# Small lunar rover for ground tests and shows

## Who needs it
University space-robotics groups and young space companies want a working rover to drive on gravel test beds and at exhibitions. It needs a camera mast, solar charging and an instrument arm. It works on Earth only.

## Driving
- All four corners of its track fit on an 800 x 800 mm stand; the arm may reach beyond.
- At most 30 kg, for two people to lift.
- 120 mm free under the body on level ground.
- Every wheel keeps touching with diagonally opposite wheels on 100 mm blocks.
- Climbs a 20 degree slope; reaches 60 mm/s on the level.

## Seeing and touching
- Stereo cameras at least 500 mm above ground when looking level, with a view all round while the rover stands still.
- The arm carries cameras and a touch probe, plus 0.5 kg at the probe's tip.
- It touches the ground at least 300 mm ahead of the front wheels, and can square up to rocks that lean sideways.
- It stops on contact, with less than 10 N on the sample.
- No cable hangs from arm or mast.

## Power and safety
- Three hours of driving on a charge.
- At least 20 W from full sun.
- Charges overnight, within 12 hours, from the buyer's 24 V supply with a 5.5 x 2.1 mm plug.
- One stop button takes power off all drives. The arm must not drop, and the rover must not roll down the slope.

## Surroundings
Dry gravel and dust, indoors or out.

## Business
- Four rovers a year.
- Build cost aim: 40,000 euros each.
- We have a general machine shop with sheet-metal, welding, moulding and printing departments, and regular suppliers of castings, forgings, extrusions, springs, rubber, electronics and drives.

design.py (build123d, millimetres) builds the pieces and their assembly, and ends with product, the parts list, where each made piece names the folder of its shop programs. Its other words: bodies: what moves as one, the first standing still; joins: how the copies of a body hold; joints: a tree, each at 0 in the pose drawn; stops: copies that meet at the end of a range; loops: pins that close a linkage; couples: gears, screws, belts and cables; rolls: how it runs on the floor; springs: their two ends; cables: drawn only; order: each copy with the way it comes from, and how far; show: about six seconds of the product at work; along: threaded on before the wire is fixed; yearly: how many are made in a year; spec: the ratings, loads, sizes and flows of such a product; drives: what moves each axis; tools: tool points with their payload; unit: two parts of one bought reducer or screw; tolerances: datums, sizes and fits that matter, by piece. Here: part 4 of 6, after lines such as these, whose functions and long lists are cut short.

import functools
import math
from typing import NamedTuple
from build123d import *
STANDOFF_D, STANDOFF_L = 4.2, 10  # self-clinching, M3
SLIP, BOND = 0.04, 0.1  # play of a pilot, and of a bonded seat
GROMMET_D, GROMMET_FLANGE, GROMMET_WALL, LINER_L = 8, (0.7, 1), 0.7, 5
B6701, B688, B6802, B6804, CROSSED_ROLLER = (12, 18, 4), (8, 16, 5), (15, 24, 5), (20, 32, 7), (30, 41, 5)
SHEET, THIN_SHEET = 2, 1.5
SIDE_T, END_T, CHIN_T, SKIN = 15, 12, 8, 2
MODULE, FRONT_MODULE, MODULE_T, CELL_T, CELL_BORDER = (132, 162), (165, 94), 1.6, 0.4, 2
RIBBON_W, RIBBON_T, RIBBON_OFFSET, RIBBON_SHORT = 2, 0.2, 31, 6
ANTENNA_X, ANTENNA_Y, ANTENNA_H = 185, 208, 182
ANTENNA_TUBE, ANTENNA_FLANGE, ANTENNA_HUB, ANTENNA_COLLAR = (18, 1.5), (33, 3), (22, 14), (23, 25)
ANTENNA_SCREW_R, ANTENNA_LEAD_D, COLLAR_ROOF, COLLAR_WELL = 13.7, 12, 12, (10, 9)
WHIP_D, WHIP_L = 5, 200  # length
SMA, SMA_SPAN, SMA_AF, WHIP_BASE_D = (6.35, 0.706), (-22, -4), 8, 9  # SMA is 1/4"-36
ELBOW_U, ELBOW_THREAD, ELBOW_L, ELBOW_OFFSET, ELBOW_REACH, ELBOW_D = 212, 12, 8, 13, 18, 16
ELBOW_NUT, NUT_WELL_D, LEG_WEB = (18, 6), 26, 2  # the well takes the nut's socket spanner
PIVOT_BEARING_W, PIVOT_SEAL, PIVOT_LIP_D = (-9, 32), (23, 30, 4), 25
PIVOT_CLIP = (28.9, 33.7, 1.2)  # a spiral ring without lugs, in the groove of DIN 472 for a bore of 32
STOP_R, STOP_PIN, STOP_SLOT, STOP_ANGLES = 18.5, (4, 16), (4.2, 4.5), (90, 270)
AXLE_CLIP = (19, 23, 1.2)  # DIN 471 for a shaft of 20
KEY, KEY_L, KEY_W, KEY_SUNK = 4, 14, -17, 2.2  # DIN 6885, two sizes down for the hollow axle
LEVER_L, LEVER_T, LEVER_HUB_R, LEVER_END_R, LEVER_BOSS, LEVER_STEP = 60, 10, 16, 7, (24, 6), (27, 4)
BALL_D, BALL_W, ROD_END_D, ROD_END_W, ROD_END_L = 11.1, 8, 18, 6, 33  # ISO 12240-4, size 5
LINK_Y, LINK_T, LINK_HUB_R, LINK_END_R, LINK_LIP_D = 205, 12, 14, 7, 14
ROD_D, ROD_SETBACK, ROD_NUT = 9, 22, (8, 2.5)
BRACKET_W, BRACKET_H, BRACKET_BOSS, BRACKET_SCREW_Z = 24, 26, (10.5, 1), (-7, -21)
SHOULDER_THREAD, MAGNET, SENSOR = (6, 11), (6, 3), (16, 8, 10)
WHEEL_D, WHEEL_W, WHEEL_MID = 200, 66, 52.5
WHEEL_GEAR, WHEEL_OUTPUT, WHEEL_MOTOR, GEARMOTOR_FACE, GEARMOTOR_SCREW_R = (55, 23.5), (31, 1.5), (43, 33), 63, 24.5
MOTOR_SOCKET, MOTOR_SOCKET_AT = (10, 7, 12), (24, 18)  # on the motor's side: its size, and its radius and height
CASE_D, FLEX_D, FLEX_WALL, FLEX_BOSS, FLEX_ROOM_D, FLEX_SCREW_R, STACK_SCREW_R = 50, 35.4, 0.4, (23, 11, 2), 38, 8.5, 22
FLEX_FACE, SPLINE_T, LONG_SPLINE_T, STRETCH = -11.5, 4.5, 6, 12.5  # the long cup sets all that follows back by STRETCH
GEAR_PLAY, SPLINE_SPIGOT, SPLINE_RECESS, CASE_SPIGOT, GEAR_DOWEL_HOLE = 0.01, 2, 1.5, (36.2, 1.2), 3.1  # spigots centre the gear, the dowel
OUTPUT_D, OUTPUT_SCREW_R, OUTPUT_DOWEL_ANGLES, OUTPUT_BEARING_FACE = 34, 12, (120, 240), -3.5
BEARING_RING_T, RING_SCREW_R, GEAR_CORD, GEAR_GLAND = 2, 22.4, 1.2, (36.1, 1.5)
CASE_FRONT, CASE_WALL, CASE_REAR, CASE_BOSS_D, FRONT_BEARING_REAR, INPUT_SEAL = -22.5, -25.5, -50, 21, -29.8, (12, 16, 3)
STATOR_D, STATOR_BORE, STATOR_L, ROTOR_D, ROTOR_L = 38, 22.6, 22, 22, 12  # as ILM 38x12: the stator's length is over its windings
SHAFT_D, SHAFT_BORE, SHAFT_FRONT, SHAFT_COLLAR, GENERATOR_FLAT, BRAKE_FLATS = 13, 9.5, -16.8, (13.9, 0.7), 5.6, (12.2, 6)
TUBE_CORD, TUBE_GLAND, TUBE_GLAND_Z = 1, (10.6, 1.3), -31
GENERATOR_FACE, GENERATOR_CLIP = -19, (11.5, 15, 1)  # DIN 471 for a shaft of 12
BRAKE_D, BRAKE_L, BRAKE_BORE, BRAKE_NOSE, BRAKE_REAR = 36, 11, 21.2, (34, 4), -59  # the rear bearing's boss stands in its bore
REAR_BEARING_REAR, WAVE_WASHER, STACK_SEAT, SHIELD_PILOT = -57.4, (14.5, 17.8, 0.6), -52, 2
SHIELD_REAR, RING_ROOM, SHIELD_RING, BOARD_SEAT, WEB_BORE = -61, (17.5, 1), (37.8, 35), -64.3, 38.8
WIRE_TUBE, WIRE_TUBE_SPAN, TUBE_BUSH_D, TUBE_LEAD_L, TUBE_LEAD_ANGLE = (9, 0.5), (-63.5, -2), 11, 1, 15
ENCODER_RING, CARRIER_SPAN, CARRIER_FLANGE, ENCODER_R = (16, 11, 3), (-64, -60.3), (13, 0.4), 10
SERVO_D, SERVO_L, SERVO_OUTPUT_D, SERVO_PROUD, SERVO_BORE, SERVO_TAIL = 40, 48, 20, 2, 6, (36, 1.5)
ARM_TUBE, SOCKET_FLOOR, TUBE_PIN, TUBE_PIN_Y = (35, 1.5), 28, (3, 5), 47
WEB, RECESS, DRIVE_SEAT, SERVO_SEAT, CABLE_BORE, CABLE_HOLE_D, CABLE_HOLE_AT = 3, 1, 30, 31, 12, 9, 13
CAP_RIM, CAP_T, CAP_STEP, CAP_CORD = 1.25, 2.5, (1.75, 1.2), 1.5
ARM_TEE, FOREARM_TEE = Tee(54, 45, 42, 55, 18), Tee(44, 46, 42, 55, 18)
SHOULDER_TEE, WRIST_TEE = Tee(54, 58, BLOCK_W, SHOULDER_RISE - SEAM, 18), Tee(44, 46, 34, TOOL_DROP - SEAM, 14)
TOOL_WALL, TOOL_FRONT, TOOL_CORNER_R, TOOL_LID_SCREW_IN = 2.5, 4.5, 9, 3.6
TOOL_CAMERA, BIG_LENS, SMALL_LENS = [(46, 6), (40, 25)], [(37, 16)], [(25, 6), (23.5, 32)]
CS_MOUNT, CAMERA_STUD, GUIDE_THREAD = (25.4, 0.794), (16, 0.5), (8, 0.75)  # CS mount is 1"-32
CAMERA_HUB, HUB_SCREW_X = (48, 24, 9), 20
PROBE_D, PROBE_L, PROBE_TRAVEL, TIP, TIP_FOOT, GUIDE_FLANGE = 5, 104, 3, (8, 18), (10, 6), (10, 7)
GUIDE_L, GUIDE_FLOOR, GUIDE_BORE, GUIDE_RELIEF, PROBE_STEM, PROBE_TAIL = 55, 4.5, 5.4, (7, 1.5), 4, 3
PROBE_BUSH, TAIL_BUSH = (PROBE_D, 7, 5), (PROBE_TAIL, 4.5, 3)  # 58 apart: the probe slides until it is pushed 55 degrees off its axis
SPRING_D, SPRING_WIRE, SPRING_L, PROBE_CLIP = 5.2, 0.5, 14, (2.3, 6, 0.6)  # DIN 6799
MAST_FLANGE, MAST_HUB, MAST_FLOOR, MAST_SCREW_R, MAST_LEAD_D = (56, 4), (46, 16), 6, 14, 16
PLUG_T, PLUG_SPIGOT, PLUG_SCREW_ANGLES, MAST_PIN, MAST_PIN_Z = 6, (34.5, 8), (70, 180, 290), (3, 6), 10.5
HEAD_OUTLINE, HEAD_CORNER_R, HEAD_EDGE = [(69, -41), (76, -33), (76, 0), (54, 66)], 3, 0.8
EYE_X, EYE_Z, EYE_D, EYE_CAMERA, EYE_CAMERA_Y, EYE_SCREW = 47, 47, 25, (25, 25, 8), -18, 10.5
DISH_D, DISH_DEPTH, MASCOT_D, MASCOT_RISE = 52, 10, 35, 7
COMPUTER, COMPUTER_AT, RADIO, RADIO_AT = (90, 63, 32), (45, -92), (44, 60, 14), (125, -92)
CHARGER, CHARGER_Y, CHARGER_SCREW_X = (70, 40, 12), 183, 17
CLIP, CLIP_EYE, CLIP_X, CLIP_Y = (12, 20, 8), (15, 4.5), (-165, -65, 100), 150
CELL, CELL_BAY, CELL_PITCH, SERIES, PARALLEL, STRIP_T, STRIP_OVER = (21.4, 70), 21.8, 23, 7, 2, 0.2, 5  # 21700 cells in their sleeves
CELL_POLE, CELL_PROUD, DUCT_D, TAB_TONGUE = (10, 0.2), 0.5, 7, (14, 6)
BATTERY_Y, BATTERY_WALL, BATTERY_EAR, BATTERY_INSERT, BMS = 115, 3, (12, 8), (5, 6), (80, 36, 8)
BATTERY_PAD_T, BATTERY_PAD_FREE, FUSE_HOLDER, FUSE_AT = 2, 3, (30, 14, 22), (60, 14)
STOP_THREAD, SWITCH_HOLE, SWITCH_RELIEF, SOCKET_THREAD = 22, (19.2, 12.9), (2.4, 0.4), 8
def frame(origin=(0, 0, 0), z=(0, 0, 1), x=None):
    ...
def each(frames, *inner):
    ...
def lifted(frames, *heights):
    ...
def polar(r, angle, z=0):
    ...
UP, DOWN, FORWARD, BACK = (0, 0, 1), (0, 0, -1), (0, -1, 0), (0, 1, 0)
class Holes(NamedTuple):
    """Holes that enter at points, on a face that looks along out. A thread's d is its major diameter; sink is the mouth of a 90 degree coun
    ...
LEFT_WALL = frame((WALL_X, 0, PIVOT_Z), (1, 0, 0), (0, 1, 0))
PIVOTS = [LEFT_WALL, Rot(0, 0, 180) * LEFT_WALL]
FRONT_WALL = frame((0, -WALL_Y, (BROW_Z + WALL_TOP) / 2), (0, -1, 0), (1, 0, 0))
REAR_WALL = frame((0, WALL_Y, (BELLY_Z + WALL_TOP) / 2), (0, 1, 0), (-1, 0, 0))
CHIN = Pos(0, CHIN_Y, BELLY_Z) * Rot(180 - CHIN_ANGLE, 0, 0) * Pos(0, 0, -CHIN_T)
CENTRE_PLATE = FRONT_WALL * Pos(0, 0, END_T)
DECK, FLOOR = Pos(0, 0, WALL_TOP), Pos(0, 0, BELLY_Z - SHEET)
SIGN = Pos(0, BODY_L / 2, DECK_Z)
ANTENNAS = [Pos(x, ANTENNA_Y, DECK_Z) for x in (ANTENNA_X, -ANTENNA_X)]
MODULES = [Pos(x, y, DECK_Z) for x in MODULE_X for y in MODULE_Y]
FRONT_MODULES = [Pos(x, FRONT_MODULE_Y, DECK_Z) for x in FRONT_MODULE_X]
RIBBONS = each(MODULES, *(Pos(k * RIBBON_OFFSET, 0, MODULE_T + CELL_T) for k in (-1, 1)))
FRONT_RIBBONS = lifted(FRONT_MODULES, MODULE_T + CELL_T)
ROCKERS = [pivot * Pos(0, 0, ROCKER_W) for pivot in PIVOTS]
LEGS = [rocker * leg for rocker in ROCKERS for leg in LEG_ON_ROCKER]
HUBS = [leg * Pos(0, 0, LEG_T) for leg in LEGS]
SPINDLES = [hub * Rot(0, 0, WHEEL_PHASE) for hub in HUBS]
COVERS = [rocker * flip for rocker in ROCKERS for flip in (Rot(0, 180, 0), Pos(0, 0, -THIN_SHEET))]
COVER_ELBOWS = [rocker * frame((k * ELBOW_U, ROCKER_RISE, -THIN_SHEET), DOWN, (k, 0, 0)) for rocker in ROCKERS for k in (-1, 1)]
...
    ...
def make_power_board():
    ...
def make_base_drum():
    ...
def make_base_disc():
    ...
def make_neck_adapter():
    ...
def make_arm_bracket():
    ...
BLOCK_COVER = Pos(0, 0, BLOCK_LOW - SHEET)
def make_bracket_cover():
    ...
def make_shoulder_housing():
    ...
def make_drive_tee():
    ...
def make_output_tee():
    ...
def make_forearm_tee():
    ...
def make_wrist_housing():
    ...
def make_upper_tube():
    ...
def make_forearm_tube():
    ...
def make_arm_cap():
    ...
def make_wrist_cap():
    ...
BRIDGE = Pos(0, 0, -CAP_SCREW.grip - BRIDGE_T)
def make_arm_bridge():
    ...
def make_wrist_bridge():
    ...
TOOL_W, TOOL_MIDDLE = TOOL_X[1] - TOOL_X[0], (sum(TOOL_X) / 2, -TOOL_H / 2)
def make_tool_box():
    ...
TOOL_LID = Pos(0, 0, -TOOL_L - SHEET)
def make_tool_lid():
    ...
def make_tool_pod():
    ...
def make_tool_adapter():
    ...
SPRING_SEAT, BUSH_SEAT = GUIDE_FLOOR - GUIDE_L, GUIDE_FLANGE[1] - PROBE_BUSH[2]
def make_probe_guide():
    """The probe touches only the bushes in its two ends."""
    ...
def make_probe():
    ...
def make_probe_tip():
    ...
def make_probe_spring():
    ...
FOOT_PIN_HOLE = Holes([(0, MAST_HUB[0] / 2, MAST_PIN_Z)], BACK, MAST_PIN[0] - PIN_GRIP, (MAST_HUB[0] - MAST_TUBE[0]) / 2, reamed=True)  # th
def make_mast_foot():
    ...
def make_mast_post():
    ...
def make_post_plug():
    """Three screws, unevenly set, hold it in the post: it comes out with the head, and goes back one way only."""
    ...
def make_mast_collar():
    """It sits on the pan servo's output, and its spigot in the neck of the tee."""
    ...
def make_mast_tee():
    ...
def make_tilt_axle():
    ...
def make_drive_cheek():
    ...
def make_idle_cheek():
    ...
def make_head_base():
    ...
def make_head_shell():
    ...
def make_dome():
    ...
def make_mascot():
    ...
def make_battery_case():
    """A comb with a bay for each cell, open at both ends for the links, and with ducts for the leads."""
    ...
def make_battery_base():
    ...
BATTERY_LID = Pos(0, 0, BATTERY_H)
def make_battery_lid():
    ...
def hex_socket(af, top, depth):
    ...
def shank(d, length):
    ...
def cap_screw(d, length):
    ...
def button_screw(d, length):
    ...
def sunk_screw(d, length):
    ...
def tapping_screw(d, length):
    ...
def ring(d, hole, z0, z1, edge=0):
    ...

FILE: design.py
def race_d(bearing):
    """Where the inner ring ends."""
    hole, d, _ = bearing
    return hole + (0.45 if bearing == CROSSED_ROLLER else 0.32) * (d - hole)


def outer_ring(bearing):
    hole, d, width = bearing
    return ring(d, race_d(bearing) + 0.01 * (d - hole), 0, width, 0.3)


@functools.cache
def inner_ring(bearing):
    hole, _, width = bearing
    with BuildPart() as race:
        tube((race_d(bearing), (race_d(bearing) - hole) / 2), width)
        lead_in((hole, 0), (hole, width), size=0.3)
    return race.part


def lip_seal(size, oversize=0.09):
    hole, d, width = size
    with BuildPart() as seal:
        with BuildSketch(Plane.XZ):
            Polygon((hole / 2, 0.7 * width), (hole / 2 + 1, 0), ((d + oversize) / 2, 0), ((d + oversize) / 2, width), (hole / 2 + 0.6, width), align=None)
        revolve(axis=Axis.Z)
    return seal.part


@functools.cache
def nut(d, af, high):
    with BuildPart() as part:
        with BuildSketch():
            RegularPolygon(af / 2, 6, major_radius=False)
            Circle(d / 2, mode=Mode.SUBTRACT)
        extrude(amount=high)
    return part.part


def circlip(hole, d, thick, gap):
    with BuildPart() as clip:
        tube((d, (d - hole) / 2), thick)
        slab(gap, d, 0, thick, (0, -d / 2), Mode.SUBTRACT)
    return clip.part


def o_ring(hole, cord):
    with BuildPart() as seal:
        Torus((hole + cord) / 2, cord / 2)
    return seal.part


def dowel(pins):
    return ring(pins.d, 0, 0, pins.length, pins.d / 10)


def o_ring_bore(tee):
    return round(tee.barrel_d - 2 * CAP_RIM - 2 * CAP_STEP[0])


def liner(hole, length=LINER_L):
    return ring(hole - SLIP, hole - 2 * GROMMET_WALL, -length, 0)


def flanged_grommet(wall, hole=GROMMET_D):
    with BuildPart() as grommet:
        rod(hole - SLIP, -wall, 0)
        rod(hole + 2 * GROMMET_FLANGE[0], 0, GROMMET_FLANGE[1])
        bore(hole - 2 * GROMMET_WALL, -wall, GROMMET_FLANGE[1])
    return grommet.part


def bush(size):
    hole, d, length = size
    return ring(d, hole + SLIP, 0, length)


def make_cable_clip():
    with BuildPart() as clip:
        plate(*CLIP, 1)
        slab(CLIP[0], CLIP_EYE[0], (CLIP[2] - CLIP_EYE[1]) / 2, (CLIP[2] + CLIP_EYE[1]) / 2, mode=Mode.SUBTRACT)
    return clip.part


def make_parallel_key():
    with BuildPart() as key:
        with BuildSketch():
            SlotOverall(KEY_L - 0.1, KEY - 0.02)
        extrude(amount=KEY)
    return key.part


def set_screw(d, length):
    with BuildPart() as screw:
        shank(d, length)
        hex_socket(d / 2, 0, d / 2)
    return screw.part


def make_shoulder_screw():  # ISO 7379, 8 x 10
    with BuildPart() as screw:
        shank(*SHOULDER_THREAD)
        rod(B688[0] - 0.02, 0, 2 * B688[2])
        rod(13, 2 * B688[2], 2 * B688[2] + 5.5)
        hex_socket(4, 2 * B688[2] + 5.5, 3)
    return screw.part


def make_rod_end():
    with BuildPart() as eye:
        rod(ROD_END_D, -ROD_END_W / 2, ROD_END_W / 2)
        with BuildSketch(Plane.XZ):
            Circle(2.5)
        extrude(amount=ROD_END_L)
        Sphere(BALL_D / 2 + 0.03, mode=Mode.SUBTRACT)
    return eye.part


def make_rod_end_ball():
    with BuildPart() as ball:
        Sphere(BALL_D / 2)
        slab(BALL_D, BALL_D, -BALL_W / 2, BALL_W / 2, mode=Mode.INTERSECT)
        bore(5.05, -BALL_W / 2, BALL_W / 2)
    return ball.part


# ---- Bought units
def plain(screws, depth):
    """Tapped holes of a bought unit."""
    return screws.tapped(depth)._replace(blind=True)


def tap_bought(*sets):
    drill(*(holes._replace(pitch=0) for holes in sets))


def solar_module(w, h, rows):
    """Twelve cut cells in series, in one row or two; each row is drawn as one strip with one ribbon."""
    plate(w, h, MODULE_T)
    for k in range(rows):
        slab((w - CELL_BORDER) / rows - CELL_BORDER, h - 2 * CELL_BORDER, MODULE_T, MODULE_T + CELL_T, ((k - (rows - 1) / 2) * (w - CELL_BORDER) / rows, 0))


def make_solar_module():
    with BuildPart() as module:
        solar_module(*MODULE, 2)
    return module.part


def make_front_module():
    with BuildPart() as module:
        solar_module(*FRONT_MODULE, 1)
    return module.part


@functools.cache
def block(w, h, t, radius=0):
    with BuildPart() as part:
        plate(w, h, t, radius)
    return part.part


def make_antenna_socket():
    """Its shell is earthed by the collar; PTFE carries the live pin."""
    with BuildPart() as jack:
        with BuildSketch(Plane.XY.offset(-COLLAR_ROOF)):
            RegularPolygon(SMA_AF / 2, 6, major_radius=False)
        extrude(amount=-2)
        rod(5, SMA_SPAN[0], -COLLAR_ROOF)
        rod(SMA[0], -COLLAR_ROOF, SMA_SPAN[1])
    return jack.part


WHIP_FOOT, WHIP_SUNK = 0.5 - COLLAR_WELL[1], 2


def make_whip_base():
    """The insulator between the whip and the shell of its plug."""
    with BuildPart() as base:
        rod(WHIP_BASE_D, WHIP_FOOT, 0.5)
        bore(SMA[0], WHIP_FOOT, SMA_SPAN[1])
        bore(WHIP_D, -WHIP_SUNK, 0.5)
    return base.part


def make_whip():
    with BuildPart() as whip:
        rod(WHIP_D, -WHIP_SUNK, WHIP_L)
        fillet(whip.edges().sort_by(Axis.Z)[-1], 2)
    return whip.part


def make_elbow():  # its mouth looks along +X
    with BuildPart() as elbow:
        rod(ELBOW_THREAD, -ELBOW_L, 0)
        rod(ELBOW_D, 0, ELBOW_OFFSET + ELBOW_D / 2)
        with BuildSketch(Plane.YZ):
            with Locations((0, ELBOW_OFFSET)):
                Circle(ELBOW_D / 2 - 0.5)
        extrude(amount=ELBOW_REACH)
        drill(Holes([(ELBOW_REACH, 0, ELBOW_OFFSET)], (1, 0, 0), 11.5, ELBOW_REACH, blind=True))
        bore(8, -ELBOW_L, ELBOW_OFFSET + 3)
    return elbow.part


GEARMOTOR_THREADS, WHEEL_OUTPUT_THREADS, WHEEL_OUTPUT_REAR = plain(GEARMOTOR_SCREWS, 8), plain(WHEEL_SCREWS, 6.5), GEARMOTOR_FACE - 8


def make_gearmotor():
    with BuildPart() as motor:
        rod(WHEEL_GEAR[0] - SLIP, GEAR_REAR, GEARMOTOR_FACE)
        rod(WHEEL_MOTOR[0], GEAR_REAR - WHEEL_MOTOR[1], GEAR_REAR)
        with Locations((0, -MOTOR_SOCKET_AT[0], MOTOR_SOCKET_AT[1])):
            Box(*MOTOR_SOCKET)
        bore(WHEEL_OUTPUT[0], WHEEL_OUTPUT_REAR, GEARMOTOR_FACE)
        lead_in((WHEEL_GEAR[0] - SLIP, GEARMOTOR_FACE), size=0.3)
        tap_bought(GEARMOTOR_THREADS)
    return motor.part


def make_gearmotor_output():
    with BuildPart() as flange:
        rod(WHEEL_OUTPUT[0] - SLIP, WHEEL_OUTPUT_REAR, GEARMOTOR_FACE + WHEEL_OUTPUT[1])
        lead_in((WHEEL_OUTPUT[0] - SLIP, GEARMOTOR_FACE + WHEEL_OUTPUT[1]), size=0.3)
        tap_bought(WHEEL_OUTPUT_THREADS, WHEEL_DOWELS.bonded())
    return flange.part


# The reducers' teeth and balls are left out, simplified; flat and long sets are drilled and bored alike, to order
def circular_spline(stretch):
    """Spigot and recess are ground true to its teeth."""
    front = spline_front(stretch) + SPLINE_SPIGOT
    with BuildPart() as spline:
        rod(CASE_D - 0.1, CASE_FRONT, spline_front(stretch))
        rod(FLEX_ROOM_D - GEAR_PLAY, CASE_FRONT, front)
        bore(FLEX_D + 0.1, CASE_FRONT, front)
        bore(FLEX_ROOM_D, CASE_FRONT, CASE_FRONT + SPLINE_RECESS)
        drill(stack_screws(stretch).clear(), gear_dowels(stretch).slip(LONG_SPLINE_T)._replace(d=GEAR_DOWEL_HOLE))
    return spline.part


def flexspline(stretch):
    boss_d, hole, boss_t = FLEX_BOSS
    with BuildPart() as cup:
        rod(FLEX_D, CASE_FRONT - stretch + 0.3, FLEX_FACE - 0.3)
        bore(FLEX_D - 2 * FLEX_WALL, CASE_FRONT - stretch, FLEX_FACE - 0.3 - FLEX_WALL)
        rod(boss_d, FLEX_FACE - boss_t, FLEX_FACE)
        bore(hole, FLEX_FACE - boss_t, FLEX_FACE)
        drill(FLEX_SCREWS.clear())
    return cup.part


def make_wave_generator():
    front = CASE_FRONT + SPLINE_T
    with BuildPart() as cam:
        rod(FLEX_D - 2 * FLEX_WALL - 0.06, GENERATOR_REAR, front)
        bore(FLEX_BOSS[0], GENERATOR_FACE, front)
        with BuildSketch(Plane.XY.offset(GENERATOR_REAR)):
            Circle(B6701[0] / 2)
            with Locations((0, GENERATOR_FLAT + GEAR_PLAY)):
                Rectangle(SHAFT_D, 2, align=(Align.CENTER, Align.MIN), mode=Mode.SUBTRACT)
        extrude(amount=front - GENERATOR_REAR, mode=Mode.SUBTRACT)
    return cam.part


BRAKE_FRONT = BRAKE_REAR + BRAKE_L
DISC_Z = BRAKE_FRONT - 2.2


def make_brake():
    """Magnet, armature and end plate are one unit, whose maker sets the gap. Its back is bonded in the shield, so no hole or slot cuts the magnet."""
    with BuildPart() as magnet:
        rod(BRAKE_D, BRAKE_REAR, BRAKE_FRONT - BRAKE_NOSE[1])
        rod(BRAKE_NOSE[0], BRAKE_REAR, BRAKE_FRONT)
        bore(BRAKE_BORE, BRAKE_REAR, BRAKE_FRONT)
        bore(BRAKE_NOSE[0] - 3, DISC_Z - 0.1, DISC_Z + 1.1)
        lead_in((BRAKE_D, BRAKE_REAR), size=0.3)
    return magnet.part


def make_brake_disc():
    """The disc floats on a hub that sits on the shaft's two flats; both are drawn as one."""
    with BuildPart() as disc:
        rod(BRAKE_NOSE[0] - 4, DISC_Z, DISC_Z + 1)
        rod(B6701[1] - 1.5, REAR_BEARING_FACE + 0.5, BRAKE_HUB_FRONT)
        rod(SHAFT_COLLAR[0], REAR_BEARING_FACE + SLIP, BRAKE_HUB_FRONT)
        with BuildSketch(Plane.XY.offset(REAR_BEARING_FACE)):
            Circle((SHAFT_D + SLIP) / 2)
            Rectangle(2 * SHAFT_D, BRAKE_FLATS[0] + SLIP, mode=Mode.INTERSECT)
        extrude(amount=BRAKE_FLATS[1], mode=Mode.SUBTRACT)
    return disc.part


SERVO_CASE_THREADS = [plain(SERVO_MOUNT_SCREWS, 4.5), plain(SERVO_FRONT_SCREWS, 4.5)]
SERVO_OUTPUT_THREADS = plain(SERVO_SCREWS, 4.5)


def make_servo():
    with BuildPart() as case:
        rod(SERVO_D - SLIP, SERVO_TAIL[1] - SERVO_L, -SERVO_PROUD)
        rod(SERVO_TAIL[0] - SLIP, -SERVO_L, -SERVO_PROUD)
        bore(SERVO_OUTPUT_D, -8, 0)
        bore(SERVO_BORE, -SERVO_L, 0)
        lead_in((SERVO_D - SLIP, -SERVO_PROUD), (SERVO_D - SLIP, SERVO_TAIL[1] - SERVO_L), (SERVO_TAIL[0] - SLIP, -SERVO_L), size=0.3)
        tap_bought(*SERVO_CASE_THREADS)
    return case.part


def make_servo_output():
    with BuildPart() as flange:
        rod(SERVO_OUTPUT_D - SLIP, -8, 0)
        bore(SERVO_BORE, -8, 0)
        lead_in((SERVO_OUTPUT_D - SLIP, 0), size=0.3)
        tap_bought(SERVO_OUTPUT_THREADS, SERVO_DOWELS.bonded())
    return flange.part


GLASS_IN, GLASS_RIM = 2.5, 1.5


def lens_barrel(steps, thread, depth):
    rod(thread, -depth, 0)
    for d, z in steps:
        rod(d, 0, z)
    lead_in(*steps, size=0.7)
    d, z = steps[-1]
    bore(d - 2 * GLASS_RIM, z - GLASS_IN - 1, z)


def make_big_lens():
    with BuildPart() as lens:
        lens_barrel(BIG_LENS, CS_MOUNT[0], 4)
    return lens.part


def make_small_camera():
    with BuildPart() as lens:
        lens_barrel(SMALL_LENS, CAMERA_STUD[0], 14)
    return lens.part


def lens_glass(steps):
    d, z = steps[-1]
    with BuildPart() as glass:
        with BuildSketch(Plane.XZ):
            with BuildLine():
                Polyline((0, z - 1), (0, z - GLASS_IN - 1), (d / 2 - GLASS_RIM, z - GLASS_IN - 1), (d / 2 - GLASS_RIM, z - GLASS_IN))
                TangentArc((0, z - 1), (d / 2 - GLASS_RIM, z - GLASS_IN), tangent=(1, 0))
            make_face()
        revolve(axis=Axis.Z)
    return glass.part


LENS_SEAT = TOOL_CAMERA[-1][1]


def make_tool_camera():
    with BuildPart() as camera:
        rod(CAMERA_STUD[0], -TOOL_FRONT, 0)
        for d, z in TOOL_CAMERA:
            rod(d, 0, z)
        lead_in(*TOOL_CAMERA, size=0.7)
        bore(CS_MOUNT[0], LENS_SEAT - 6, LENS_SEAT)
    return camera.part


CAMERA_HUB_THREADS = plain(HUB_SCREWS, 5)


def make_camera_hub():
    with BuildPart() as hub:
        slab(*CAMERA_HUB[:2], -TOOL_L, CAMERA_HUB[2] - TOOL_L, TOOL_MIDDLE)
        fillet(hub.edges().filter_by(Axis.Z), 2)
        tap_bought(CAMERA_HUB_THREADS)
    return hub.part


SWITCH_SPAN = (-GUIDE_L - 10, -GUIDE_L + 5)


def make_probe_switch():
    with BuildPart() as switch:
        rod(GUIDE_FLANGE[0], *SWITCH_SPAN)
        bore(GUIDE_THREAD[0], -GUIDE_L, SWITCH_SPAN[1])
        bore(PROBE_CLIP[1] + 0.5, SWITCH_SPAN[0] + 3, SWITCH_SPAN[1])
    return switch.part


EYE_THREADS = plain(EYE_SCREWS, 4.5)
EYE_GLASS_D, EYE_HOLDER, EYE_FRONT = 7, 15, EYE_CAMERA_Y - HEAD_OUTLINE[0][1]


def make_mast_camera():
    with BuildPart() as camera:
        plate(*EYE_CAMERA, 1.5)
        rod(16, 0, EYE_HOLDER)
        bore(12, EYE_CAMERA[2], EYE_HOLDER)  # M12 x 0.5 lens mount
        tap_bought(EYE_THREADS)
    return camera.part


def make_mast_lens():
    with BuildPart() as lens:
        rod(12, EYE_CAMERA[2] + 1, EYE_HOLDER)
        rod(EYE_D, EYE_HOLDER, EYE_FRONT)
        bore(EYE_D - 3, EYE_FRONT - 1.5, EYE_FRONT)
        bore(EYE_D - 8, EYE_FRONT - 3.5, EYE_FRONT)
        rod(10, EYE_HOLDER, EYE_FRONT - 0.5)
        bore(EYE_GLASS_D, 0, EYE_FRONT)
    return lens.part


COMPUTER_THREADS, RADIO_THREADS, CHARGER_THREADS = plain(COMPUTER_SCREWS, 6), plain(RADIO_SCREWS, 6), plain(CHARGER_SCREWS.within(CHARGER_PLACE), 6)


def make_computer():
    w, h, t = COMPUTER
    with BuildPart() as unit:
        plate(w, h, t, 3)
        for k in range(-4, 5):  # heat sink
            slab(5, h, t - 12, t, (9 * k, 0), Mode.SUBTRACT)
        tap_bought(COMPUTER_THREADS)
    return unit.part


def make_radio():
    with BuildPart() as unit:
        plate(*RADIO, 2)
        for x in (-10, 10):
            rod(6.35, 0, RADIO[2] + 8, (x, 20))  # SMA sockets
        tap_bought(RADIO_THREADS)
    return unit.part


def make_charger():
    with BuildPart() as unit:
        plate(*CHARGER[:2], -CHARGER[2], 2)
        tap_bought(CHARGER_THREADS)
    return unit.part


def make_cell():
    """About its middle, with the positive pole up."""
    with BuildPart() as cell:
        rod(CELL[0], -CELL[1] / 2, CELL[1] / 2 - CELL_POLE[1])
        lead_in((CELL[0], -CELL[1] / 2), (CELL[0], CELL[1] / 2 - CELL_POLE[1]))
        rod(CELL_POLE[0], 0, CELL[1] / 2)
    return cell.part


def make_cell_tab():
    """Its tongue takes the pack's lead."""
    with BuildPart() as strip:
        plate(2 * STRIP_OVER, CELL_PITCH + 2 * STRIP_OVER, STRIP_T)
        plate(*TAB_TONGUE, STRIP_T, at=(TAB_TONGUE[0] / 2, 0))
    return strip.part


def make_cell_link():
    with BuildPart() as strip:
        plate(CELL_PITCH + 2 * STRIP_OVER, CELL_PITCH + 2 * STRIP_OVER, STRIP_T)
        bore(9, 0, STRIP_T)
    return strip.part


def make_stop_button():
    with BuildPart() as button:
        rod(STOP_THREAD, -12, 0)
        rod(STOP_THREAD - 3, -34, 0)
        rod(28, 0, 3)
        rod(18, 0, 16)
        rod(32, 14, 24)
        fillet(button.edges().sort_by(Axis.Z)[-1], 5)
    return button.part


def make_main_switch():
    with BuildPart() as switch:
        slab(SWITCH_HOLE[0], SWITCH_HOLE[1], -17, 0)
        slab(SWITCH_HOLE[0] + 1.4, 5, -SKIN - 2, -SKIN - 0.05)  # snap tabs
        plate(21, 15, 2)
        slab(16, 10, 2, 4.5)
    return switch.part


def make_charge_socket():
    with BuildPart() as socket_:
        rod(SOCKET_THREAD, -8, 0)
        rod(6.5, -13, 0)
        rod(10, 0, 2)
        bore(5.6, -7, 2)
    return socket_.part


if __name__ == "__main__":
    wheel, rocker, leg, cover, elbow = make_wheel(), make_rocker(), make_leg(), make_rocker_cover(), make_elbow()
    output_tee, foam = make_output_tee(), block(BATTERY_ROOM[0] - 14, 8, BATTERY_PAD_FREE)
    servo, servo_output = make_servo(), make_servo_output()
    motor_bearings = lifted(REARS, FRONT_BEARING_REAR, REAR_BEARING_REAR)
    standoff = ring(STANDOFF_D, 3, 0, STANDOFF_L)

    long, flat = slice(0, 3), slice(3, None)  # the cartridges with the long and with the flat gear
    wave_generator = make_wave_generator()

    def at(frames, piece):
        return [place * piece for place in frames]

    assembly = Compound(children=[
        LEFT_WALL * make_side_wall_left(),  # Left wall-1
        PIVOTS[1] * make_side_wall_right(),  # Right wall-1
        FRONT_WALL * make_front_wall(),  # Front wall-1
        REAR_WALL * make_rear_wall(),  # Rear wall-1
        CHIN * make_chin_panel(),  # Chin panel-1
        CENTRE_PLATE * make_centre_plate(),  # Centre plate-1
        FLOOR * make_floor(),  # Floor-1
        DECK * make_deck(),  # Deck-1
        SIGN * make_sign(),  # Sign-1
        *at([place for pins in WALL_DOWELS for place in pins.both_sides().places()], dowel(FRONT_DOWELS)),  # Wall dowel
        *at(FRONT_SCREWS.both_sides().places() + REAR_SCREWS.both_sides().places(), button_screw(4, 20)),  # Wall screw
        *at(CHIN_SCREWS.both_sides().places(), button_screw(4, 16)),  # Chin screw
        *at(PLATE_SCREWS.places(), button_screw(4, 8)),  # Plate screw
        *at(SIDE_FLOOR_SCREWS.both_sides().places() + REAR_FLOOR_SCREWS.places() + FRONT_FLOOR_SCREWS.places(), button_screw(3, 6)),  # Floor screw
        *at(SIDE_DECK_SCREWS.both_sides().places() + FRONT_DECK_SCREWS.places() + REAR_DECK_SCREWS.places(), cap_screw(3, 6)),  # Deck screw
        *at(SIGN_SCREWS.places(), button_screw(3, 6)),  # Sign screw
        *at(MODULES, make_solar_module()),  # Solar module
        *at(FRONT_MODULES, make_front_module()),  # Front solar module
        *at(RIBBONS, block(RIBBON_W, MODULE[1] - RIBBON_SHORT, RIBBON_T)),  # Bus ribbon

        *at(FRONT_RIBBONS, block(FRONT_MODULE[0] - RIBBON_SHORT, RIBBON_W, RIBBON_T)),  # Front ribbon
        *at(ANTENNAS, make_antenna_foot()),  # Antenna foot
        *at(ANTENNA_SCREWS.places(*ANTENNAS), cap_screw(2.5, 5)),  # Antenna screw
        *at([DECK * frame((*p, 0), DOWN) for p in SOLAR_HOLES], flanged_grommet(SHEET)),  # Deck grommet
        *at(each(ANTENNAS, frame((0, 0, -SHEET), DOWN)), flanged_grommet(SHEET, ANTENNA_LEAD_D)),  # Antenna grommet
        *at(CLIPS, make_cable_clip()),  # Cable clip
        *at(lifted(SERVO_OUTPUTS, WEB), flanged_grommet(WEB)),  # Web grommet
        *at(SOCKET_LINERS, liner(CABLE_HOLE_D)),  # Socket grommet
        *at(lifted(ANTENNAS, ANTENNA_FLANGE[1]), make_antenna_post()),  # Antenna post
        *at(lifted(ANTENNAS, ANTENNA_H), make_antenna_collar()),  # Antenna collar
        *at(lifted(ANTENNAS, ANTENNA_H), make_antenna_socket()),  # Antenna socket
        *at(lifted(ANTENNAS, ANTENNA_H), make_whip_base()),  # Whip base
        *at(lifted(ANTENNAS, ANTENNA_H), make_whip()),  # Whip
        *at(PIVOTS, make_pivot_housing()),  # Pivot housing
        *at(BOSS_SCREWS.places(*PIVOTS), cap_screw(4, 20)),  # Pivot screw
        *at(lifted(PIVOTS, PIVOT_SEAL_W), lip_seal(PIVOT_SEAL)),  # Pivot seal
        *at(lifted(PIVOTS, *PIVOT_BEARING_W), outer_ring(B6804)),  # Pivot bearing outer
        *at(lifted(PIVOTS, *PIVOT_BEARING_W), inner_ring(B6804)),  # Pivot bearing inner
        *at(lifted(PIVOTS, PIVOT_BEARING_W[0] + B6804[2]), make_pivot_spacer()),  # Pivot spacer
        *at(lifted(PIVOTS, PIVOT_BEARING_W[0] - PIVOT_CLIP[2]), circlip(*PIVOT_CLIP, 2)),  # Pivot circlip
        *at(PIVOTS, make_pivot_axle()),  # Pivot axle
        *at(each(PIVOTS, *(Pos(*polar(STOP_R, a, STOP_PIN_W)) for a in STOP_ANGLES)), ring(STOP_PIN[0], 0, 0, STOP_PIN[1], 0.4)),  # Stop pin
        *at(each(PIVOTS, KEY_SEAT), make_parallel_key()),  # Lever key
        *at(LEVERS, make_lever()),  # Lever
        *at(lifted(LEVERS, -AXLE_CLIP[2]), circlip(*AXLE_CLIP, 4)),  # Axle circlip
        *at(each(LEVERS, frame((0, -B6804[0] / 2 - 6, LEVER_T / 2), (0, -1, 0))), set_screw(4, 6)),  # Set screw
        *at(ROCKERS, rocker),  # Rocker
        *at(AXLE_SCREWS.places(*ROCKERS), cap_screw(4, 12)),  # Axle screw
        *at(COVERS, cover),  # Rocker cover
        *at(COVER_SCREWS.both_sides().places(*ROCKERS), button_screw(3, 6)),  # Cover screw
        *at(COVER_ELBOWS + LEG_ELBOWS, elbow),  # Cable elbow
        *at(lifted(COVER_ELBOWS, -THIN_SHEET - ELBOW_NUT[1]) + lifted(LEG_ELBOWS, -LEG_WEB - ELBOW_NUT[1]), nut(ELBOW_THREAD, *ELBOW_NUT)),  # Elbow nut
        *at(LEGS, leg),  # Leg
        *at(LEG_SCREWS.places(*LEGS), cap_screw(5, 16)),  # Leg screw
        *at(HUBS, make_drive_housing()),  # Drive housing
        *at(DRUM_SCREWS.places(*HUBS), button_screw(4, 16)),  # Housing screw
        *at(HUBS, make_gearmotor()),  # Wheel gearmotor
        *at(SPINDLES, make_gearmotor_output()),  # Gearmotor output
        *at(GEARMOTOR_SCREWS.places(*HUBS), sunk_screw(3, 10)),  # Gearmotor screw
        *at(WHEEL_DOWELS.places(*SPINDLES), dowel(WHEEL_DOWELS)),  # Wheel dowel
        *at(lifted(SPINDLES, WHEEL_MID), wheel),  # Wheel
        *at(WHEEL_SCREWS.places(*SPINDLES), button_screw(3, 20)),  # Wheel screw
        LINK * make_link_bracket(),  # Link bracket-1
        *at(BRACKET_SCREWS.places(), cap_screw(5, 20)),  # Bracket screw
        LINK * make_cross_link(),  # Cross link-1
        *at(lifted([LINK_PIVOT], 0, B688[2]), outer_ring(B688)),  # Link bearing outer
        *at(lifted([LINK_PIVOT], 0, B688[2]), inner_ring(B688)),  # Link bearing inner
        LINK_PIVOT * make_shoulder_screw(),  # Shoulder screw-1
        LINK * frame(MAGNET_HOLE.points[0], FORWARD) * ring(MAGNET[0], 0, 0, MAGNET[1], 0.2),  # Link magnet-1
        LINK * Pos(0, LINK_HUB_R + 2 + SENSOR[1] / 2, -BRACKET_BOSS[1]) * block(*SENSOR, 1),  # Angle sensor-1
        *at(RODS, make_tie_rod()),  # Tie rod
        *at(ROD_ENDS, make_rod_end()),  # Rod end
        *at(ROD_ENDS, make_rod_end_ball()),  # Rod end ball
        *at(lifted(RODS, ROD_SETBACK - ROD_NUT[1], LINK_Y - ROD_SETBACK), nut(5, *ROD_NUT)),  # Lock nut
        *at(LEVER_SCREWS.places(*LEVERS) + LINK_SCREWS.places(LINK), cap_screw(5, 16)),  # Rod screw
        *at(REARS, make_motor_case()),  # Motor case
        *at(CASE_DOWELS.places(*REARS), dowel(CASE_DOWELS)),  # Case dowel
        *at(REARS, make_end_shield()),  # End shield
        *at(REARS, ring(TUBE_BUSH_D, WIRE_TUBE[0] + 0.06, SHIELD_REAR + RING_ROOM[1], WASHER_SEAT)),  # Tube bush
        *at(REARS, ring(WAVE_WASHER[1], WAVE_WASHER[0], WASHER_SEAT, REAR_BEARING_REAR)),  # Wave washer
        *at(REARS, ring(STATOR_D - 0.05, STATOR_BORE, STATOR_REAR, CASE_WALL)),  # Stator
        *at(REARS, ring(ROTOR_D, SHAFT_D + SLIP, ROTOR_REAR, ROTOR_FRONT)),  # Rotor
        *at(REARS, make_rotor_shaft()),  # Rotor shaft
        *at(motor_bearings, outer_ring(B6701)),  # Motor bearing outer
        *at(motor_bearings, inner_ring(B6701)),  # Motor bearing inner
        *at(REARS, make_brake()),  # Brake
        *at(REARS, make_brake_disc()),  # Brake disc
        *at(lifted(REARS, CASE_FRONT - INPUT_SEAL[2]), lip_seal(INPUT_SEAL)),  # Input seal
        *at(lifted(REARS, TUBE_GLAND_Z), o_ring(WIRE_TUBE[0], TUBE_CORD)),  # Tube seal
        *at(REARS[long], wave_generator),  # Long wave generator
        *at(REARS[flat], wave_generator),  # Wave generator
        *at(lifted(REARS, GENERATOR_FACE), circlip(*GENERATOR_CLIP, 3)),  # Generator circlip
        *at(OUTPUTS[long], flexspline(STRETCH)),  # Long flexspline
        *at(OUTPUTS[flat], flexspline(0)),  # Flexspline
        *at(REARS[long], circular_spline(STRETCH)),  # Long circular spline
        *at(REARS[flat], circular_spline(0)),  # Circular spline
        *at(CASES[long], make_long_gear_housing()),  # Long gear housing
        *at(CASES[flat], make_gear_housing()),  # Gear housing
        *at([place for rear, stretch in zip(REARS, STRETCHES) for place in gear_dowels(stretch).places(rear)], dowel(gear_dowels())),  # Gear dowel
        *at(stack_screws(STRETCH).places(*REARS[long]), cap_screw(3, 45)),  # Long gear screw
        *at(stack_screws().places(*REARS[flat]), cap_screw(3, 40)),  # Gear screw
        *at(lifted(CASES, OUTPUT_BEARING_REAR), outer_ring(CROSSED_ROLLER)),  # Output bearing outer
        *at(lifted(OUTPUTS, OUTPUT_BEARING_REAR), inner_ring(CROSSED_ROLLER)),  # Output bearing inner
        *at(CASES, make_bearing_ring()),  # Bearing ring
        *at(lifted(CASES, OUTPUT_BEARING_FACE + GEAR_GLAND[1] / 2), o_ring(OUTPUT_D, GEAR_CORD)),  # Output seal
        *at(RING_SCREWS.places(*CASES), sunk_screw(2, 6)),  # Ring screw
        *at(OUTPUTS, make_output_hub()),  # Output hub
        *at(OUTPUT_DOWELS.places(*OUTPUTS), dowel(OUTPUT_DOWELS)),  # Output dowel
        *at(OUTPUTS, make_hub_clamp()),  # Hub clamp
        *at(FLEX_SCREWS.places(*OUTPUTS), cap_screw(3, 8)),  # Flexspline screw
        *at(lifted(OUTPUT_REARS[long], WIRE_TUBE_SPAN[0]), make_long_wire_tube()),  # Long wire tube
        *at(lifted(OUTPUT_REARS[flat], WIRE_TUBE_SPAN[0]), make_wire_tube()),  # Wire tube
        *at(OUTPUT_REARS, make_ring_carrier()),  # Ring carrier
        *at(OUTPUT_REARS, ring(*ENCODER_RING[:2], RING_FRONT - ENCODER_RING[2], RING_FRONT)),  # Output encoder ring
        *at(each(REARS, JOINT_BOARD_PLACE), make_joint_board()),  # Joint board
        *at(JOINT_BOARD_SCREWS.places(*REARS), cap_screw(2, 6)),  # Joint board screw
        *at(MOUNT_SCREWS.places(*REARS), cap_screw(2, 20)),  # Cartridge screw
        *at(OUTPUT_SCREWS.places(*OUTPUTS), cap_screw(3, 8)),  # Output screw
        BASE * make_base_drum(),  # Base drum-1
        *at(BASE_DOWELS.places(BASE), dowel(BASE_DOWELS)),  # Base dowel
        *at(BASE_SCREWS.places(BASE), cap_screw(4, 20)),  # Base screw
        OUTPUTS[0] * make_base_disc(),  # Base disc-1
        *at(FLANGE_DOWELS.places(BASE), dowel(FLANGE_DOWELS)),  # Flange dowel
        BLOCK * make_arm_bracket(),  # Arm bracket-1
        *at(FLANGE_SCREWS.places(BASE), cap_screw(4, 12)),  # Flange screw
        BLOCK * BLOCK_COVER * make_bracket_cover(),  # Bracket cover-1
        *at(BLOCK_COVER_SCREWS.places(BLOCK), button_screw(3, 6)),  # Bracket cover screw
        OUTPUTS[1] * make_neck_adapter(),  # Neck adapter-1
        *at(ADAPTER_DOWELS.places(OUTPUTS[1]), dowel(ADAPTER_DOWELS)),  # Neck dowel
        *at([s.places(OUTPUTS[1])[0] for s in ADAPTER_SCREWS], sunk_screw(3, 10)),  # Neck screw
        SHOULDER * make_shoulder_housing(),  # Shoulder housing-1
        *at([UPPER_ROOT, FORE_ROOT], output_tee),  # Output tee
        UPPER_TIP * make_drive_tee(),  # Drive tee-1
        FORE_TIP * make_forearm_tee(),  # Forearm tee-1
        WRIST * make_wrist_housing(),  # Wrist housing-1
        UPPER_ROOT * IN_SOCKET * make_upper_tube(),  # Upper tube-1
        FORE_ROOT * IN_SOCKET * make_forearm_tube(),  # Forearm tube-1
        *at([tee * frame((0, TUBE_PIN_Y, side * ARM_TEE.neck_d / 2), (0, 0, -side)) for tee, side in TUBE_PIN_SIDES], ring(TUBE_PIN[0], 0, 0, TUBE_PIN[1], 0.3)),  # Tube pin
        *at(ARM_CAPS, make_arm_cap()),  # Arm cap
        *at(WRIST_CAPS, make_wrist_cap()),  # Wrist cap
        *at(lifted(ARM_CAPS, CAP_STEP[1] / 2 - CAP_T), o_ring(o_ring_bore(ARM_TEE), CAP_CORD)),  # Arm O-ring
        *at(lifted(WRIST_CAPS, CAP_STEP[1] / 2 - CAP_T), o_ring(o_ring_bore(WRIST_TEE), CAP_CORD)),  # Wrist O-ring
        *at(each(ARM_CAPS, BRIDGE), make_arm_bridge()),  # Arm bridge
        *at(each(WRIST_CAPS, BRIDGE), make_wrist_bridge()),  # Wrist bridge
        *at(bridge_screws(ARM_TEE).places(*ARM_CAPS) + bridge_screws(WRIST_TEE).places(*WRIST_CAPS), sunk_screw(2, 6)),  # Bridge screw
        *at(ARM_CAPS + WRIST_CAPS, sunk_screw(3, 5)),  # Cap screw
        *at(SERVO_CASES, servo),  # Servo
        *at(SERVO_OUTPUTS, servo_output),  # Servo output
        *at(SERVO_DOWELS.places(*SERVO_OUTPUTS), dowel(SERVO_DOWELS)),  # Servo dowel
        *at(SERVO_SCREWS.places(*SERVO_OUTPUTS), cap_screw(2.5, 6)),  # Servo output screw
        *at(SERVO_MOUNT_SCREWS.places(SERVO_CASES[0], *SERVO_CASES[2:]), cap_screw(2, 6)),  # Servo screw
        *at(SERVO_FRONT_SCREWS.places(SERVO_CASES[1]), sunk_screw(2, 6)),  # Servo front screw
        SERVO_OUTPUTS[1] * make_tool_adapter(),  # Tool adapter-1
        *at([s.places(SERVO_OUTPUTS[1])[0] for s in WRIST_SCREWS], sunk_screw(2, 10)),  # Wrist screw
        TOOL_BOX * make_tool_box(),  # Tool box-1
        TOOL_BOX * TOOL_LID * make_tool_lid(),  # Tool lid-1
        *at(TOOL_LID_SCREWS.places(TOOL_BOX), cap_screw(2, 6)),  # Tool lid screw
        TOOL_BOX * make_camera_hub(),  # Camera hub-1
        *at(HUB_SCREWS.places(TOOL_BOX), cap_screw(2, 6)),  # Camera hub screw
        TOOL * POD * make_tool_pod(),  # Tool pod-1
        *at(POD_SCREWS.places(TOOL * POD), cap_screw(2, 5)),  # Pod screw
        BIG_EYE * make_tool_camera(),  # Tool camera-1
        BIG_EYE * Pos(0, 0, LENS_SEAT) * make_big_lens(),  # Tool lens-1
        BIG_EYE * Pos(0, 0, LENS_SEAT) * lens_glass(BIG_LENS),  # Tool lens glass-1
        SMALL_EYE * make_small_camera(),  # Infrared camera-1
        SMALL_EYE * lens_glass(SMALL_LENS),  # Infrared camera glass-1
        PROBE * make_probe_guide(),  # Probe guide-1
        PROBE * Pos(0, 0, BUSH_SEAT) * bush(PROBE_BUSH),  # Probe bush-1
        PROBE * Pos(0, 0, -GUIDE_L) * bush(TAIL_BUSH),  # Tail bush-1
        PROBE * make_probe(),  # Probe-1
        PROBE * Pos(0, 0, PROBE_L) * make_probe_tip(),  # Probe tip-1
        PROBE * Pos(0, 0, SPRING_SEAT) * make_probe_spring(),  # Probe spring-1
        PROBE * Pos(0, 0, -GUIDE_L - PROBE_CLIP[2]) * circlip(*PROBE_CLIP, 1.9),  # Probe clip-1
        PROBE * make_probe_switch(),  # Probe switch-1
        MAST * make_mast_foot(),  # Mast foot-1
        *at(MAST_SCREWS.places(MAST), cap_screw(3, 8)),  # Mast screw
        MAST * Pos(0, 0, MAST_FLOOR) * make_mast_post(),  # Mast post-1
        PLUG * make_post_plug(),  # Post plug-1
        *at([s.places(PLUG)[0] for s in PLUG_SCREWS], sunk_screw(2, 6)),  # Plug screw
        COLLAR * make_mast_collar(),  # Mast collar-1
        MAST * frame(FOOT_PIN_HOLE.points[0], FORWARD) * ring(MAST_PIN[0], 0, 0, MAST_PIN[1], 0.3),  # Mast pin-1
        *at([s.places(COLLAR)[0] for s in COLLAR_SCREWS], sunk_screw(2, 6)),  # Collar screw
        NECK * make_mast_tee(),  # Mast tee-1
        HEAD * make_drive_cheek(),  # Drive cheek-1
        HEAD * make_idle_cheek(),  # Idle cheek-1
        HEAD * TILT_AXLE * make_tilt_axle(),  # Tilt axle-1
        HEAD * TILT_AXLE * outer_ring(B6802),  # Tilt bearing outer-1
        HEAD * TILT_AXLE * inner_ring(B6802),  # Tilt bearing inner-1
        HEAD * make_head_base(),  # Head base-1
        HEAD * make_head_shell(),  # Head shell-1
        *at(CHEEK_SCREWS.both_sides().places(HEAD) + HEAD_SCREWS.places(HEAD), tapping_screw(2.9, 9.5)),  # Head screw
        *at(EYES, make_mast_camera()),  # Mast camera
        *at(EYES, make_mast_lens()),  # Mast lens
        *at(EYES, ring(EYE_GLASS_D, 0, EYE_FRONT - 4, EYE_FRONT - 1)),  # Mast lens glass
        *at(EYE_SCREWS.places(*EYES), cap_screw(2, 6)),  # Mast camera screw
        HEAD * DOME_ON_HEAD * make_dome(),  # Dome-1
        *at(DOME_SCREWS.places(HEAD * DOME_ON_HEAD), tapping_screw(2.2, 6.5)),  # Dome screw
        HEAD * DOME_ON_HEAD * Pos(0, 0, MASCOT_RISE) * make_mascot(),  # Mascot-1
        TRAY_PLACE * make_tray(),  # Tray-1
        *at([FLOOR * Pos(x, y, 0) for x, y, _ in FLOOR_STANDOFFS.points] + [TRAY_PLACE * Pos(x, y, 0) for x, y, _ in TRAY_STANDOFFS.points], standoff),  # Standoff
        *at(TRAY_SCREWS.places(TRAY_PLACE) + MOTION_SCREWS.places(MOTION_PLACE) + POWER_SCREWS.places(POWER_PLACE), cap_screw(3, 6)),  # Tray screw
        MOTION_PLACE * make_motion_board(),  # Motion board-1
        POWER_PLACE * make_power_board(),  # Power board-1
        COMPUTER_PLACE * make_computer(),  # Vision computer-1
        RADIO_PLACE * make_radio(),  # Radio-1
        CHARGER_PLACE * make_charger(),  # Solar charger-1

        *at(COMPUTER_SCREWS.places(COMPUTER_PLACE) + RADIO_SCREWS.places(RADIO_PLACE) + CHARGER_SCREWS.places(), cap_screw(3, 6)),  # Unit screw
        BATTERY * make_battery_case(),  # Battery case-1
        BATTERY * make_battery_base(),  # Battery base-1
        BATTERY * BATTERY_LID * make_battery_lid(),  # Battery lid-1
        *at(BATTERY_SCREWS.places(BATTERY), button_screw(4, 10)),  # Battery screw
        *at([BATTERY * Pos(x, y, BATTERY_EAR[1]) for x, y, _ in BATTERY_SCREWS.seats], ring(BATTERY_INSERT[0], 4, -BATTERY_INSERT[1], 0)),  # Battery insert
        *at(BATTERY_LID_SCREWS.places(BATTERY), tapping_screw(2.9, 9.5)),  # Battery lid screw
        *at(each([BATTERY], *CELLS), make_cell()),  # Cell
        *at(each([BATTERY], *CELLS), ring(CELL[0] - 1, CELL_POLE[0] + 1, CELL[1] / 2 - CELL_POLE[1], CELL[1] / 2)),  # Cell ring
        *at([BATTERY * Pos(x + CELL_PITCH / 2, 0, STRIP_Z[1 - k % 2]) for k, x in enumerate(CELL_X[:-1])], make_cell_link()),  # Cell link
        *at([BATTERY * Pos(CELL_X[k], 0, STRIP_Z[k]) * Rot(0, 0, 180 * k) for k in (0, -1)], make_cell_tab()),  # Cell tab
        *at([BATTERY * Pos(0, k * CELL_PITCH / 2, BATTERY_H - BATTERY_PAD_FREE) for k in (-1, 1)], foam),  # Battery pad
        BATTERY * Pos(0, 0, BATTERY_H + BATTERY_WALL) * block(*BMS, 2),  # Battery manager-1
        FUSE_HOLDERS[0] * block(*FUSE_HOLDER, 2),  # Main fuse-1
        FUSE_HOLDERS[1] * block(*FUSE_HOLDER, 2),  # Charge fuse-1
        STOP_BUTTON * make_stop_button(),  # Stop button-1
        STOP_BUTTON * Pos(0, 0, -SKIN - 5) * nut(STOP_THREAD, 27, 5),  # Stop button nut-1
        MAIN_SWITCH * make_main_switch(),  # Main switch-1
        CHARGE_SOCKET * make_charge_socket(),  # Charge socket-1
        CHARGE_SOCKET * Pos(0, 0, -SKIN - 4) * nut(SOCKET_THREAD, 13, 4),  # Socket nut-1
    ])


# ---- The product
LONG = ("Flexspline", "Circular spline", "Wave generator", "Gear housing", "Gear screw", "Wire tube")  # all cartridges but the elbow's have long ones


def copies(name, count=1, batch=0):
    """The names of one batch of copies."""
    if name in LONG:
        name, batch = f"Long {name.lower()}" if STRETCHES[batch] else name, STRETCHES[:batch].count(STRETCHES[batch])
    return [f"{name}-{batch * count + k + 1}" for k in range(count)]


def kit(batch, *names):
    """One batch of several pieces; a name may come with its count."""
    return [copy for name in names for copy in (copies(name, 1, batch) if isinstance(name, str) else copies(*name, batch))]


def made(name, material, finish, **more):
    return {name: {"folder": name.lower().replace(" ", "_"), "material": material, "finish": finish, **more}}


def thread(male, d, pitch, start, end):
    return {"male": male, "d": d, "pitch": pitch, "from": list(start), "to": list(end)}


def threads(*sets):
    return [thread(False, h.d, h.pitch, p, Vector(p) - Vector(h.out) * h.depth) for h in sets for p in h.points]


def bought(what, finish, grams, material, **more):
    return {"bought": what, "finish": finish, "grams": grams, "material": material, **more}


ALUMINIUM, SHEET_ALUMINIUM, STAINLESS, STEEL = "aluminium 6061-T6", "aluminium 5052-H32", "stainless steel 303", "steel"
GOLD, SILVER, BLASTED, BLACK = "#d2b067 anodised aluminium", "aluminium", "#a39e98 anodised aluminium", "#26272b anodised aluminium"
MADE = [
    (ALUMINIUM, GOLD, ["Left wall", "Right wall", "Front wall", "Rear wall", "Chin panel", "Rocker", "Leg", "Pivot housing"]),
    (SHEET_ALUMINIUM, GOLD, ["Sign", "Rocker cover"]),
    (SHEET_ALUMINIUM, SILVER, ["Centre plate", "Floor", "Deck", "Tray"]),
    (ALUMINIUM, SILVER, ["Antenna foot", "Antenna post", "Antenna collar", "Pivot spacer", "Lever", "Link bracket", "Cross link", "Tie rod"]),
    (ALUMINIUM, SILVER, ["Motor case", "End shield", "Gear housing", "Long gear housing", "Bearing ring", "Ring carrier"]),
    (ALUMINIUM, SILVER, ["Base disc", "Neck adapter", "Tool adapter", "Upper tube", "Forearm tube", "Arm cap", "Wrist cap", "Mast post", "Post plug", "Tilt axle"]),
    (ALUMINIUM, BLASTED, ["Base drum", "Arm bracket", "Shoulder housing", "Output tee", "Drive tee", "Forearm tee", "Wrist housing"]),
    (SHEET_ALUMINIUM, BLASTED, ["Bracket cover"]),
    (ALUMINIUM, BLACK, ["Drive housing", "Tool box", "Probe guide", "Mast foot", "Mast collar", "Mast tee"]),
    (SHEET_ALUMINIUM, BLACK, ["Tool lid"]),
    (STAINLESS, "stainless steel", ["Pivot axle", "Rotor shaft"]),
    ("alloy steel 42CrMo4", "blackened steel", ["Hub clamp"]),
    ("aluminium 7075-T6", SILVER, ["Probe", "Output hub"]),
    ("aluminium A356", "#b4b2ac cast aluminium", ["Wheel"]),
    ("stainless steel 304", "stainless steel", ["Wire tube", "Long wire tube", "Arm bridge", "Wrist bridge", "Probe spring"]),
    ("acetal (POM)", "black plastic", ["Probe tip"]),
    ("PA12", "#b4b2ac plastic", ["Battery case", "Battery base", "Battery lid"]),
    ("PA12", "#2b2d31 plastic", ["Drive cheek", "Idle cheek", "Head base", "Head shell", "Tool pod"]),
    ("resin", "#f1ecd8 plastic", ["Mascot"]),
    ("PETG", "clear", ["Dome"]),
    ("FR4", "green plastic", ["Joint board", "Motion board", "Power board"]),
]
# Screws in metal are set with removable thread locker, which also seals the cap screws; those of HIGH_TENSILE are class 12.9, the others A2-70
HIGH_TENSILE = ("Gear screw", "Long gear screw", "Flexspline screw", "Cartridge screw", "Output screw", "Axle screw", "Servo front screw", "Collar screw")
STANDARD = {
    "ISO7380 M4x20": ["Wall screw"], "ISO7380 M4x16": ["Chin screw", "Housing screw"], "ISO7380 M4x8": ["Plate screw"], "ISO7380 M3x20": ["Wheel screw"],
    "ISO7380 M3x6": ["Floor screw", "Sign screw", "Cover screw", "Bracket cover screw"],
    "ISO4762 M5x20": ["Bracket screw"], "ISO4762 M5x16": ["Leg screw", "Rod screw"],
    "ISO4762 M4x20": ["Pivot screw", "Base screw"], "ISO4762 M4x12": ["Axle screw", "Flange screw"], "ISO7380 M4x10": ["Battery screw"], "INSERT M4x6": ["Battery insert"],
    "ISO4762 M3x45": ["Long gear screw"], "ISO4762 M3x40": ["Gear screw"], "ISO4762 M3x8": ["Output screw", "Flexspline screw", "Mast screw"], "ISO4762 M3x6": ["Deck screw", "Tray screw", "Unit screw"],
    "ISO4762 M2.5x6": ["Servo output screw"], "ISO4762 M2.5x5": ["Antenna screw"], "ISO4762 M2x20": ["Cartridge screw"],
    "ISO4762 M2x6": ["Servo screw", "Tool lid screw", "Camera hub screw", "Mast camera screw", "Joint board screw"], "ISO4762 M2x5": ["Pod screw"],
    "ISO10642 M2x10": ["Wrist screw"], "ISO10642 M2x6": ["Ring screw", "Bridge screw", "Servo front screw", "Plug screw", "Collar screw"],
    "ISO10642 M3x5": ["Cap screw"], "ISO10642 M3x10": ["Neck screw", "Gearmotor screw"], "ISO4026 M4x6": ["Set screw"],
    "ISO2338 4x12": ["Wall dowel", "Base dowel"], "ISO2338 3x20": ["Case dowel"], "ISO2338 3x14": ["Gear dowel"], "ISO2338 3x10": ["Wheel dowel", "Neck dowel"],
    "ISO2338 3x8": ["Output dowel", "Flange dowel"], "ISO2338 3x6": ["Mast pin"], "ISO2338 2x6": ["Servo dowel"],
    "TAPPING 2.9x9.5": ["Head screw", "Battery lid screw"], "TAPPING 2.2x6.5": ["Dome screw"],
    "ISO4035 M12x1.5": ["Elbow nut"], "ISO4035 M8x1": ["Socket nut"], "ISO4035 M5": ["Lock nut"], "STANDOFF M3x10": ["Standoff"],
    "ISO2338 3x5": ["Tube pin"], "DIN6799 2.3": ["Probe clip"], "MAGNET 6x3": ["Link magnet"], "JACK 5.5x2.1": ["Charge socket"],
    f"ORING {o_ring_bore(ARM_TEE)}x{CAP_CORD}": ["Arm O-ring"], f"ORING {o_ring_bore(WRIST_TEE)}x{CAP_CORD}": ["Wrist O-ring"], f"ORING {OUTPUT_D}x{GEAR_CORD}": ["Output seal"],
    f"ORING {WIRE_TUBE[0]}x{TUBE_CORD}": ["Tube seal"],
    "BEARING 6804": ["Pivot bearing outer", "Pivot bearing inner"],
    "BEARING 688": ["Link bearing outer", "Link bearing inner"], "BEARING 6802": ["Tilt bearing outer", "Tilt bearing inner"],
}
GEARMOTOR = "flat strain wave unit size 14, 100:1, with crossed roller output bearing and seal, 55 x 25, on a flat brushless motor 43 x 33 over its power-off brake, 24 V 20 W, with Hall sensors; brake 24 V 3 W, 0.25 N m"
MOTOR = "frameless brushless motor 38 x 22 over its windings, with a stack of 12 and Hall sensors, 24 V, 0.23 N m rated, 0.36 N m at 2.5 A"
GEAR = "flat strain wave reducer set size 14, 100:1, 50 x 11, with centring spigot and recess, 7.7 N m on average, 19 N m peak"
LONG_GEAR = "strain wave reducer set size 14 with long cup, 100:1, 50 x 23.5, with centring spigot and recess, 14 N m on average, 36 N m peak"
BRAKE = "power-off brake 36 x 11, 24 V 3 W, 0.25 N m, with its gap set"
SERVO = "hollow-shaft servo actuator 40 x 48 with a strain wave gear of size 8, 100:1, 24 V 10 W, 2 N m, with CAN driver and absolute encoder"
ROD_END, MOTOR_BEARING, OUTPUT_BEARING = "rod end SA5, M5 male", "ball bearing 6701 2RS, 12 x 18 x 4", "crossed roller bearing 30 x 41 x 5"
MODULE_UNIT, FRONT_MODULE_UNIT = "solar module 132 x 162, 6 V 3.5 W, with leads and bypass diode", "solar module 165 x 94, 6 V 2.5 W, with leads and bypass diode"
WHIP = "whip antenna 50 ohm, 200 long, on an insulating base with SMA plug"
MAST_LENS = "wide-angle lens M12 x 0.5, 132 degrees, with hood"
TOOL_LENS, INFRARED = "CS-mount lens 16 mm", "infrared bullet camera 5 V 1 W, M16 x 0.5"
UNITS = {
    "Solar module": bought(MODULE_UNIT, "#23264a plastic", 55, "silicon laminate"),
    "Bus ribbon": bought(MODULE_UNIT, "tin", 0.5, "copper"),
    "Front solar module": bought(FRONT_MODULE_UNIT, "#2b2846 plastic", 40, "silicon laminate"),
    "Front ribbon": bought(FRONT_MODULE_UNIT, "tin", 0.5, "copper"),
    "Whip": bought(WHIP, "stainless steel", 22, "stainless steel"),
    "Whip base": bought(WHIP, "black plastic", 2, "PA6", threads=[thread(False, *SMA, (0, 0, WHIP_FOOT), (0, 0, SMA_SPAN[1]))]),
    "Antenna socket": bought("SMA bulkhead socket 50 ohm, PTFE insulated, on its coaxial lead", "gold", 4, "brass", threads=[thread(True, *SMA, (0, 0, SMA_SPAN[1]), (0, 0, -COLLAR_ROOF))]),
    "Pivot seal": bought("PTFE lip seal 23 x 30 x 4", "black rubber", 3, "PTFE"),
    "Pivot circlip": bought("spiral retaining ring without lugs for a bore of 32, 1.2 thick", "blackened steel", 2.2, "spring steel", flexible=True),
    "Generator circlip": bought("circlip DIN 471, 12 x 1", "blackened steel", 0.5, "spring steel", flexible=True),
    "Axle circlip": bought("circlip DIN 471, 20 x 1.2", "blackened steel", 1.3, "spring steel", flexible=True),
    "Stop pin": bought("hardened dowel pin ISO 8734, 4 x 16", "steel", 1.6, STEEL),
    "Lever key": bought("parallel key DIN 6885 A, 4 x 4 x 14", "steel", 1.6, STEEL),
    **{f"{name} grommet": bought(f"flanged grommet for a hole of {GROMMET_D} in a wall of {wall}", "black rubber", 0.1, "rubber") for name, wall in (("Deck", SHEET), ("Web", WEB))},
    "Antenna grommet": bought(f"flanged grommet for a hole of {ANTENNA_LEAD_D} in a wall of {SHEET}", "black rubber", 0.2, "rubber"),
    "Socket grommet": bought(f"sleeve grommet for a hole of {CABLE_HOLE_D}", "black rubber", 0.2, "rubber"),
    "Cable clip": bought("self-adhesive cable clip, 15 wide", "black plastic", 1, "PA6"),
    **{name: bought("dry-running polymer bush {} x {} x {}".format(*size), "grey plastic", 0.1, "PTFE") for name, size in (("Probe bush", PROBE_BUSH), ("Tail bush", TAIL_BUSH))},
    "Cable elbow": bought("right-angle bulkhead plug, 10 poles, 3 A, M12 x 1.5, on its lead", "black plastic", 6, "PA6", threads=[thread(True, ELBOW_THREAD, 1.5, (0, 0, 0), (0, 0, -ELBOW_L))]),
    "Wheel gearmotor": bought(GEARMOTOR, "blackened steel", 455, STEEL, threads=threads(GEARMOTOR_THREADS)),
    "Gearmotor output": bought(GEARMOTOR, "steel", 50, STEEL, threads=threads(WHEEL_OUTPUT_THREADS)),
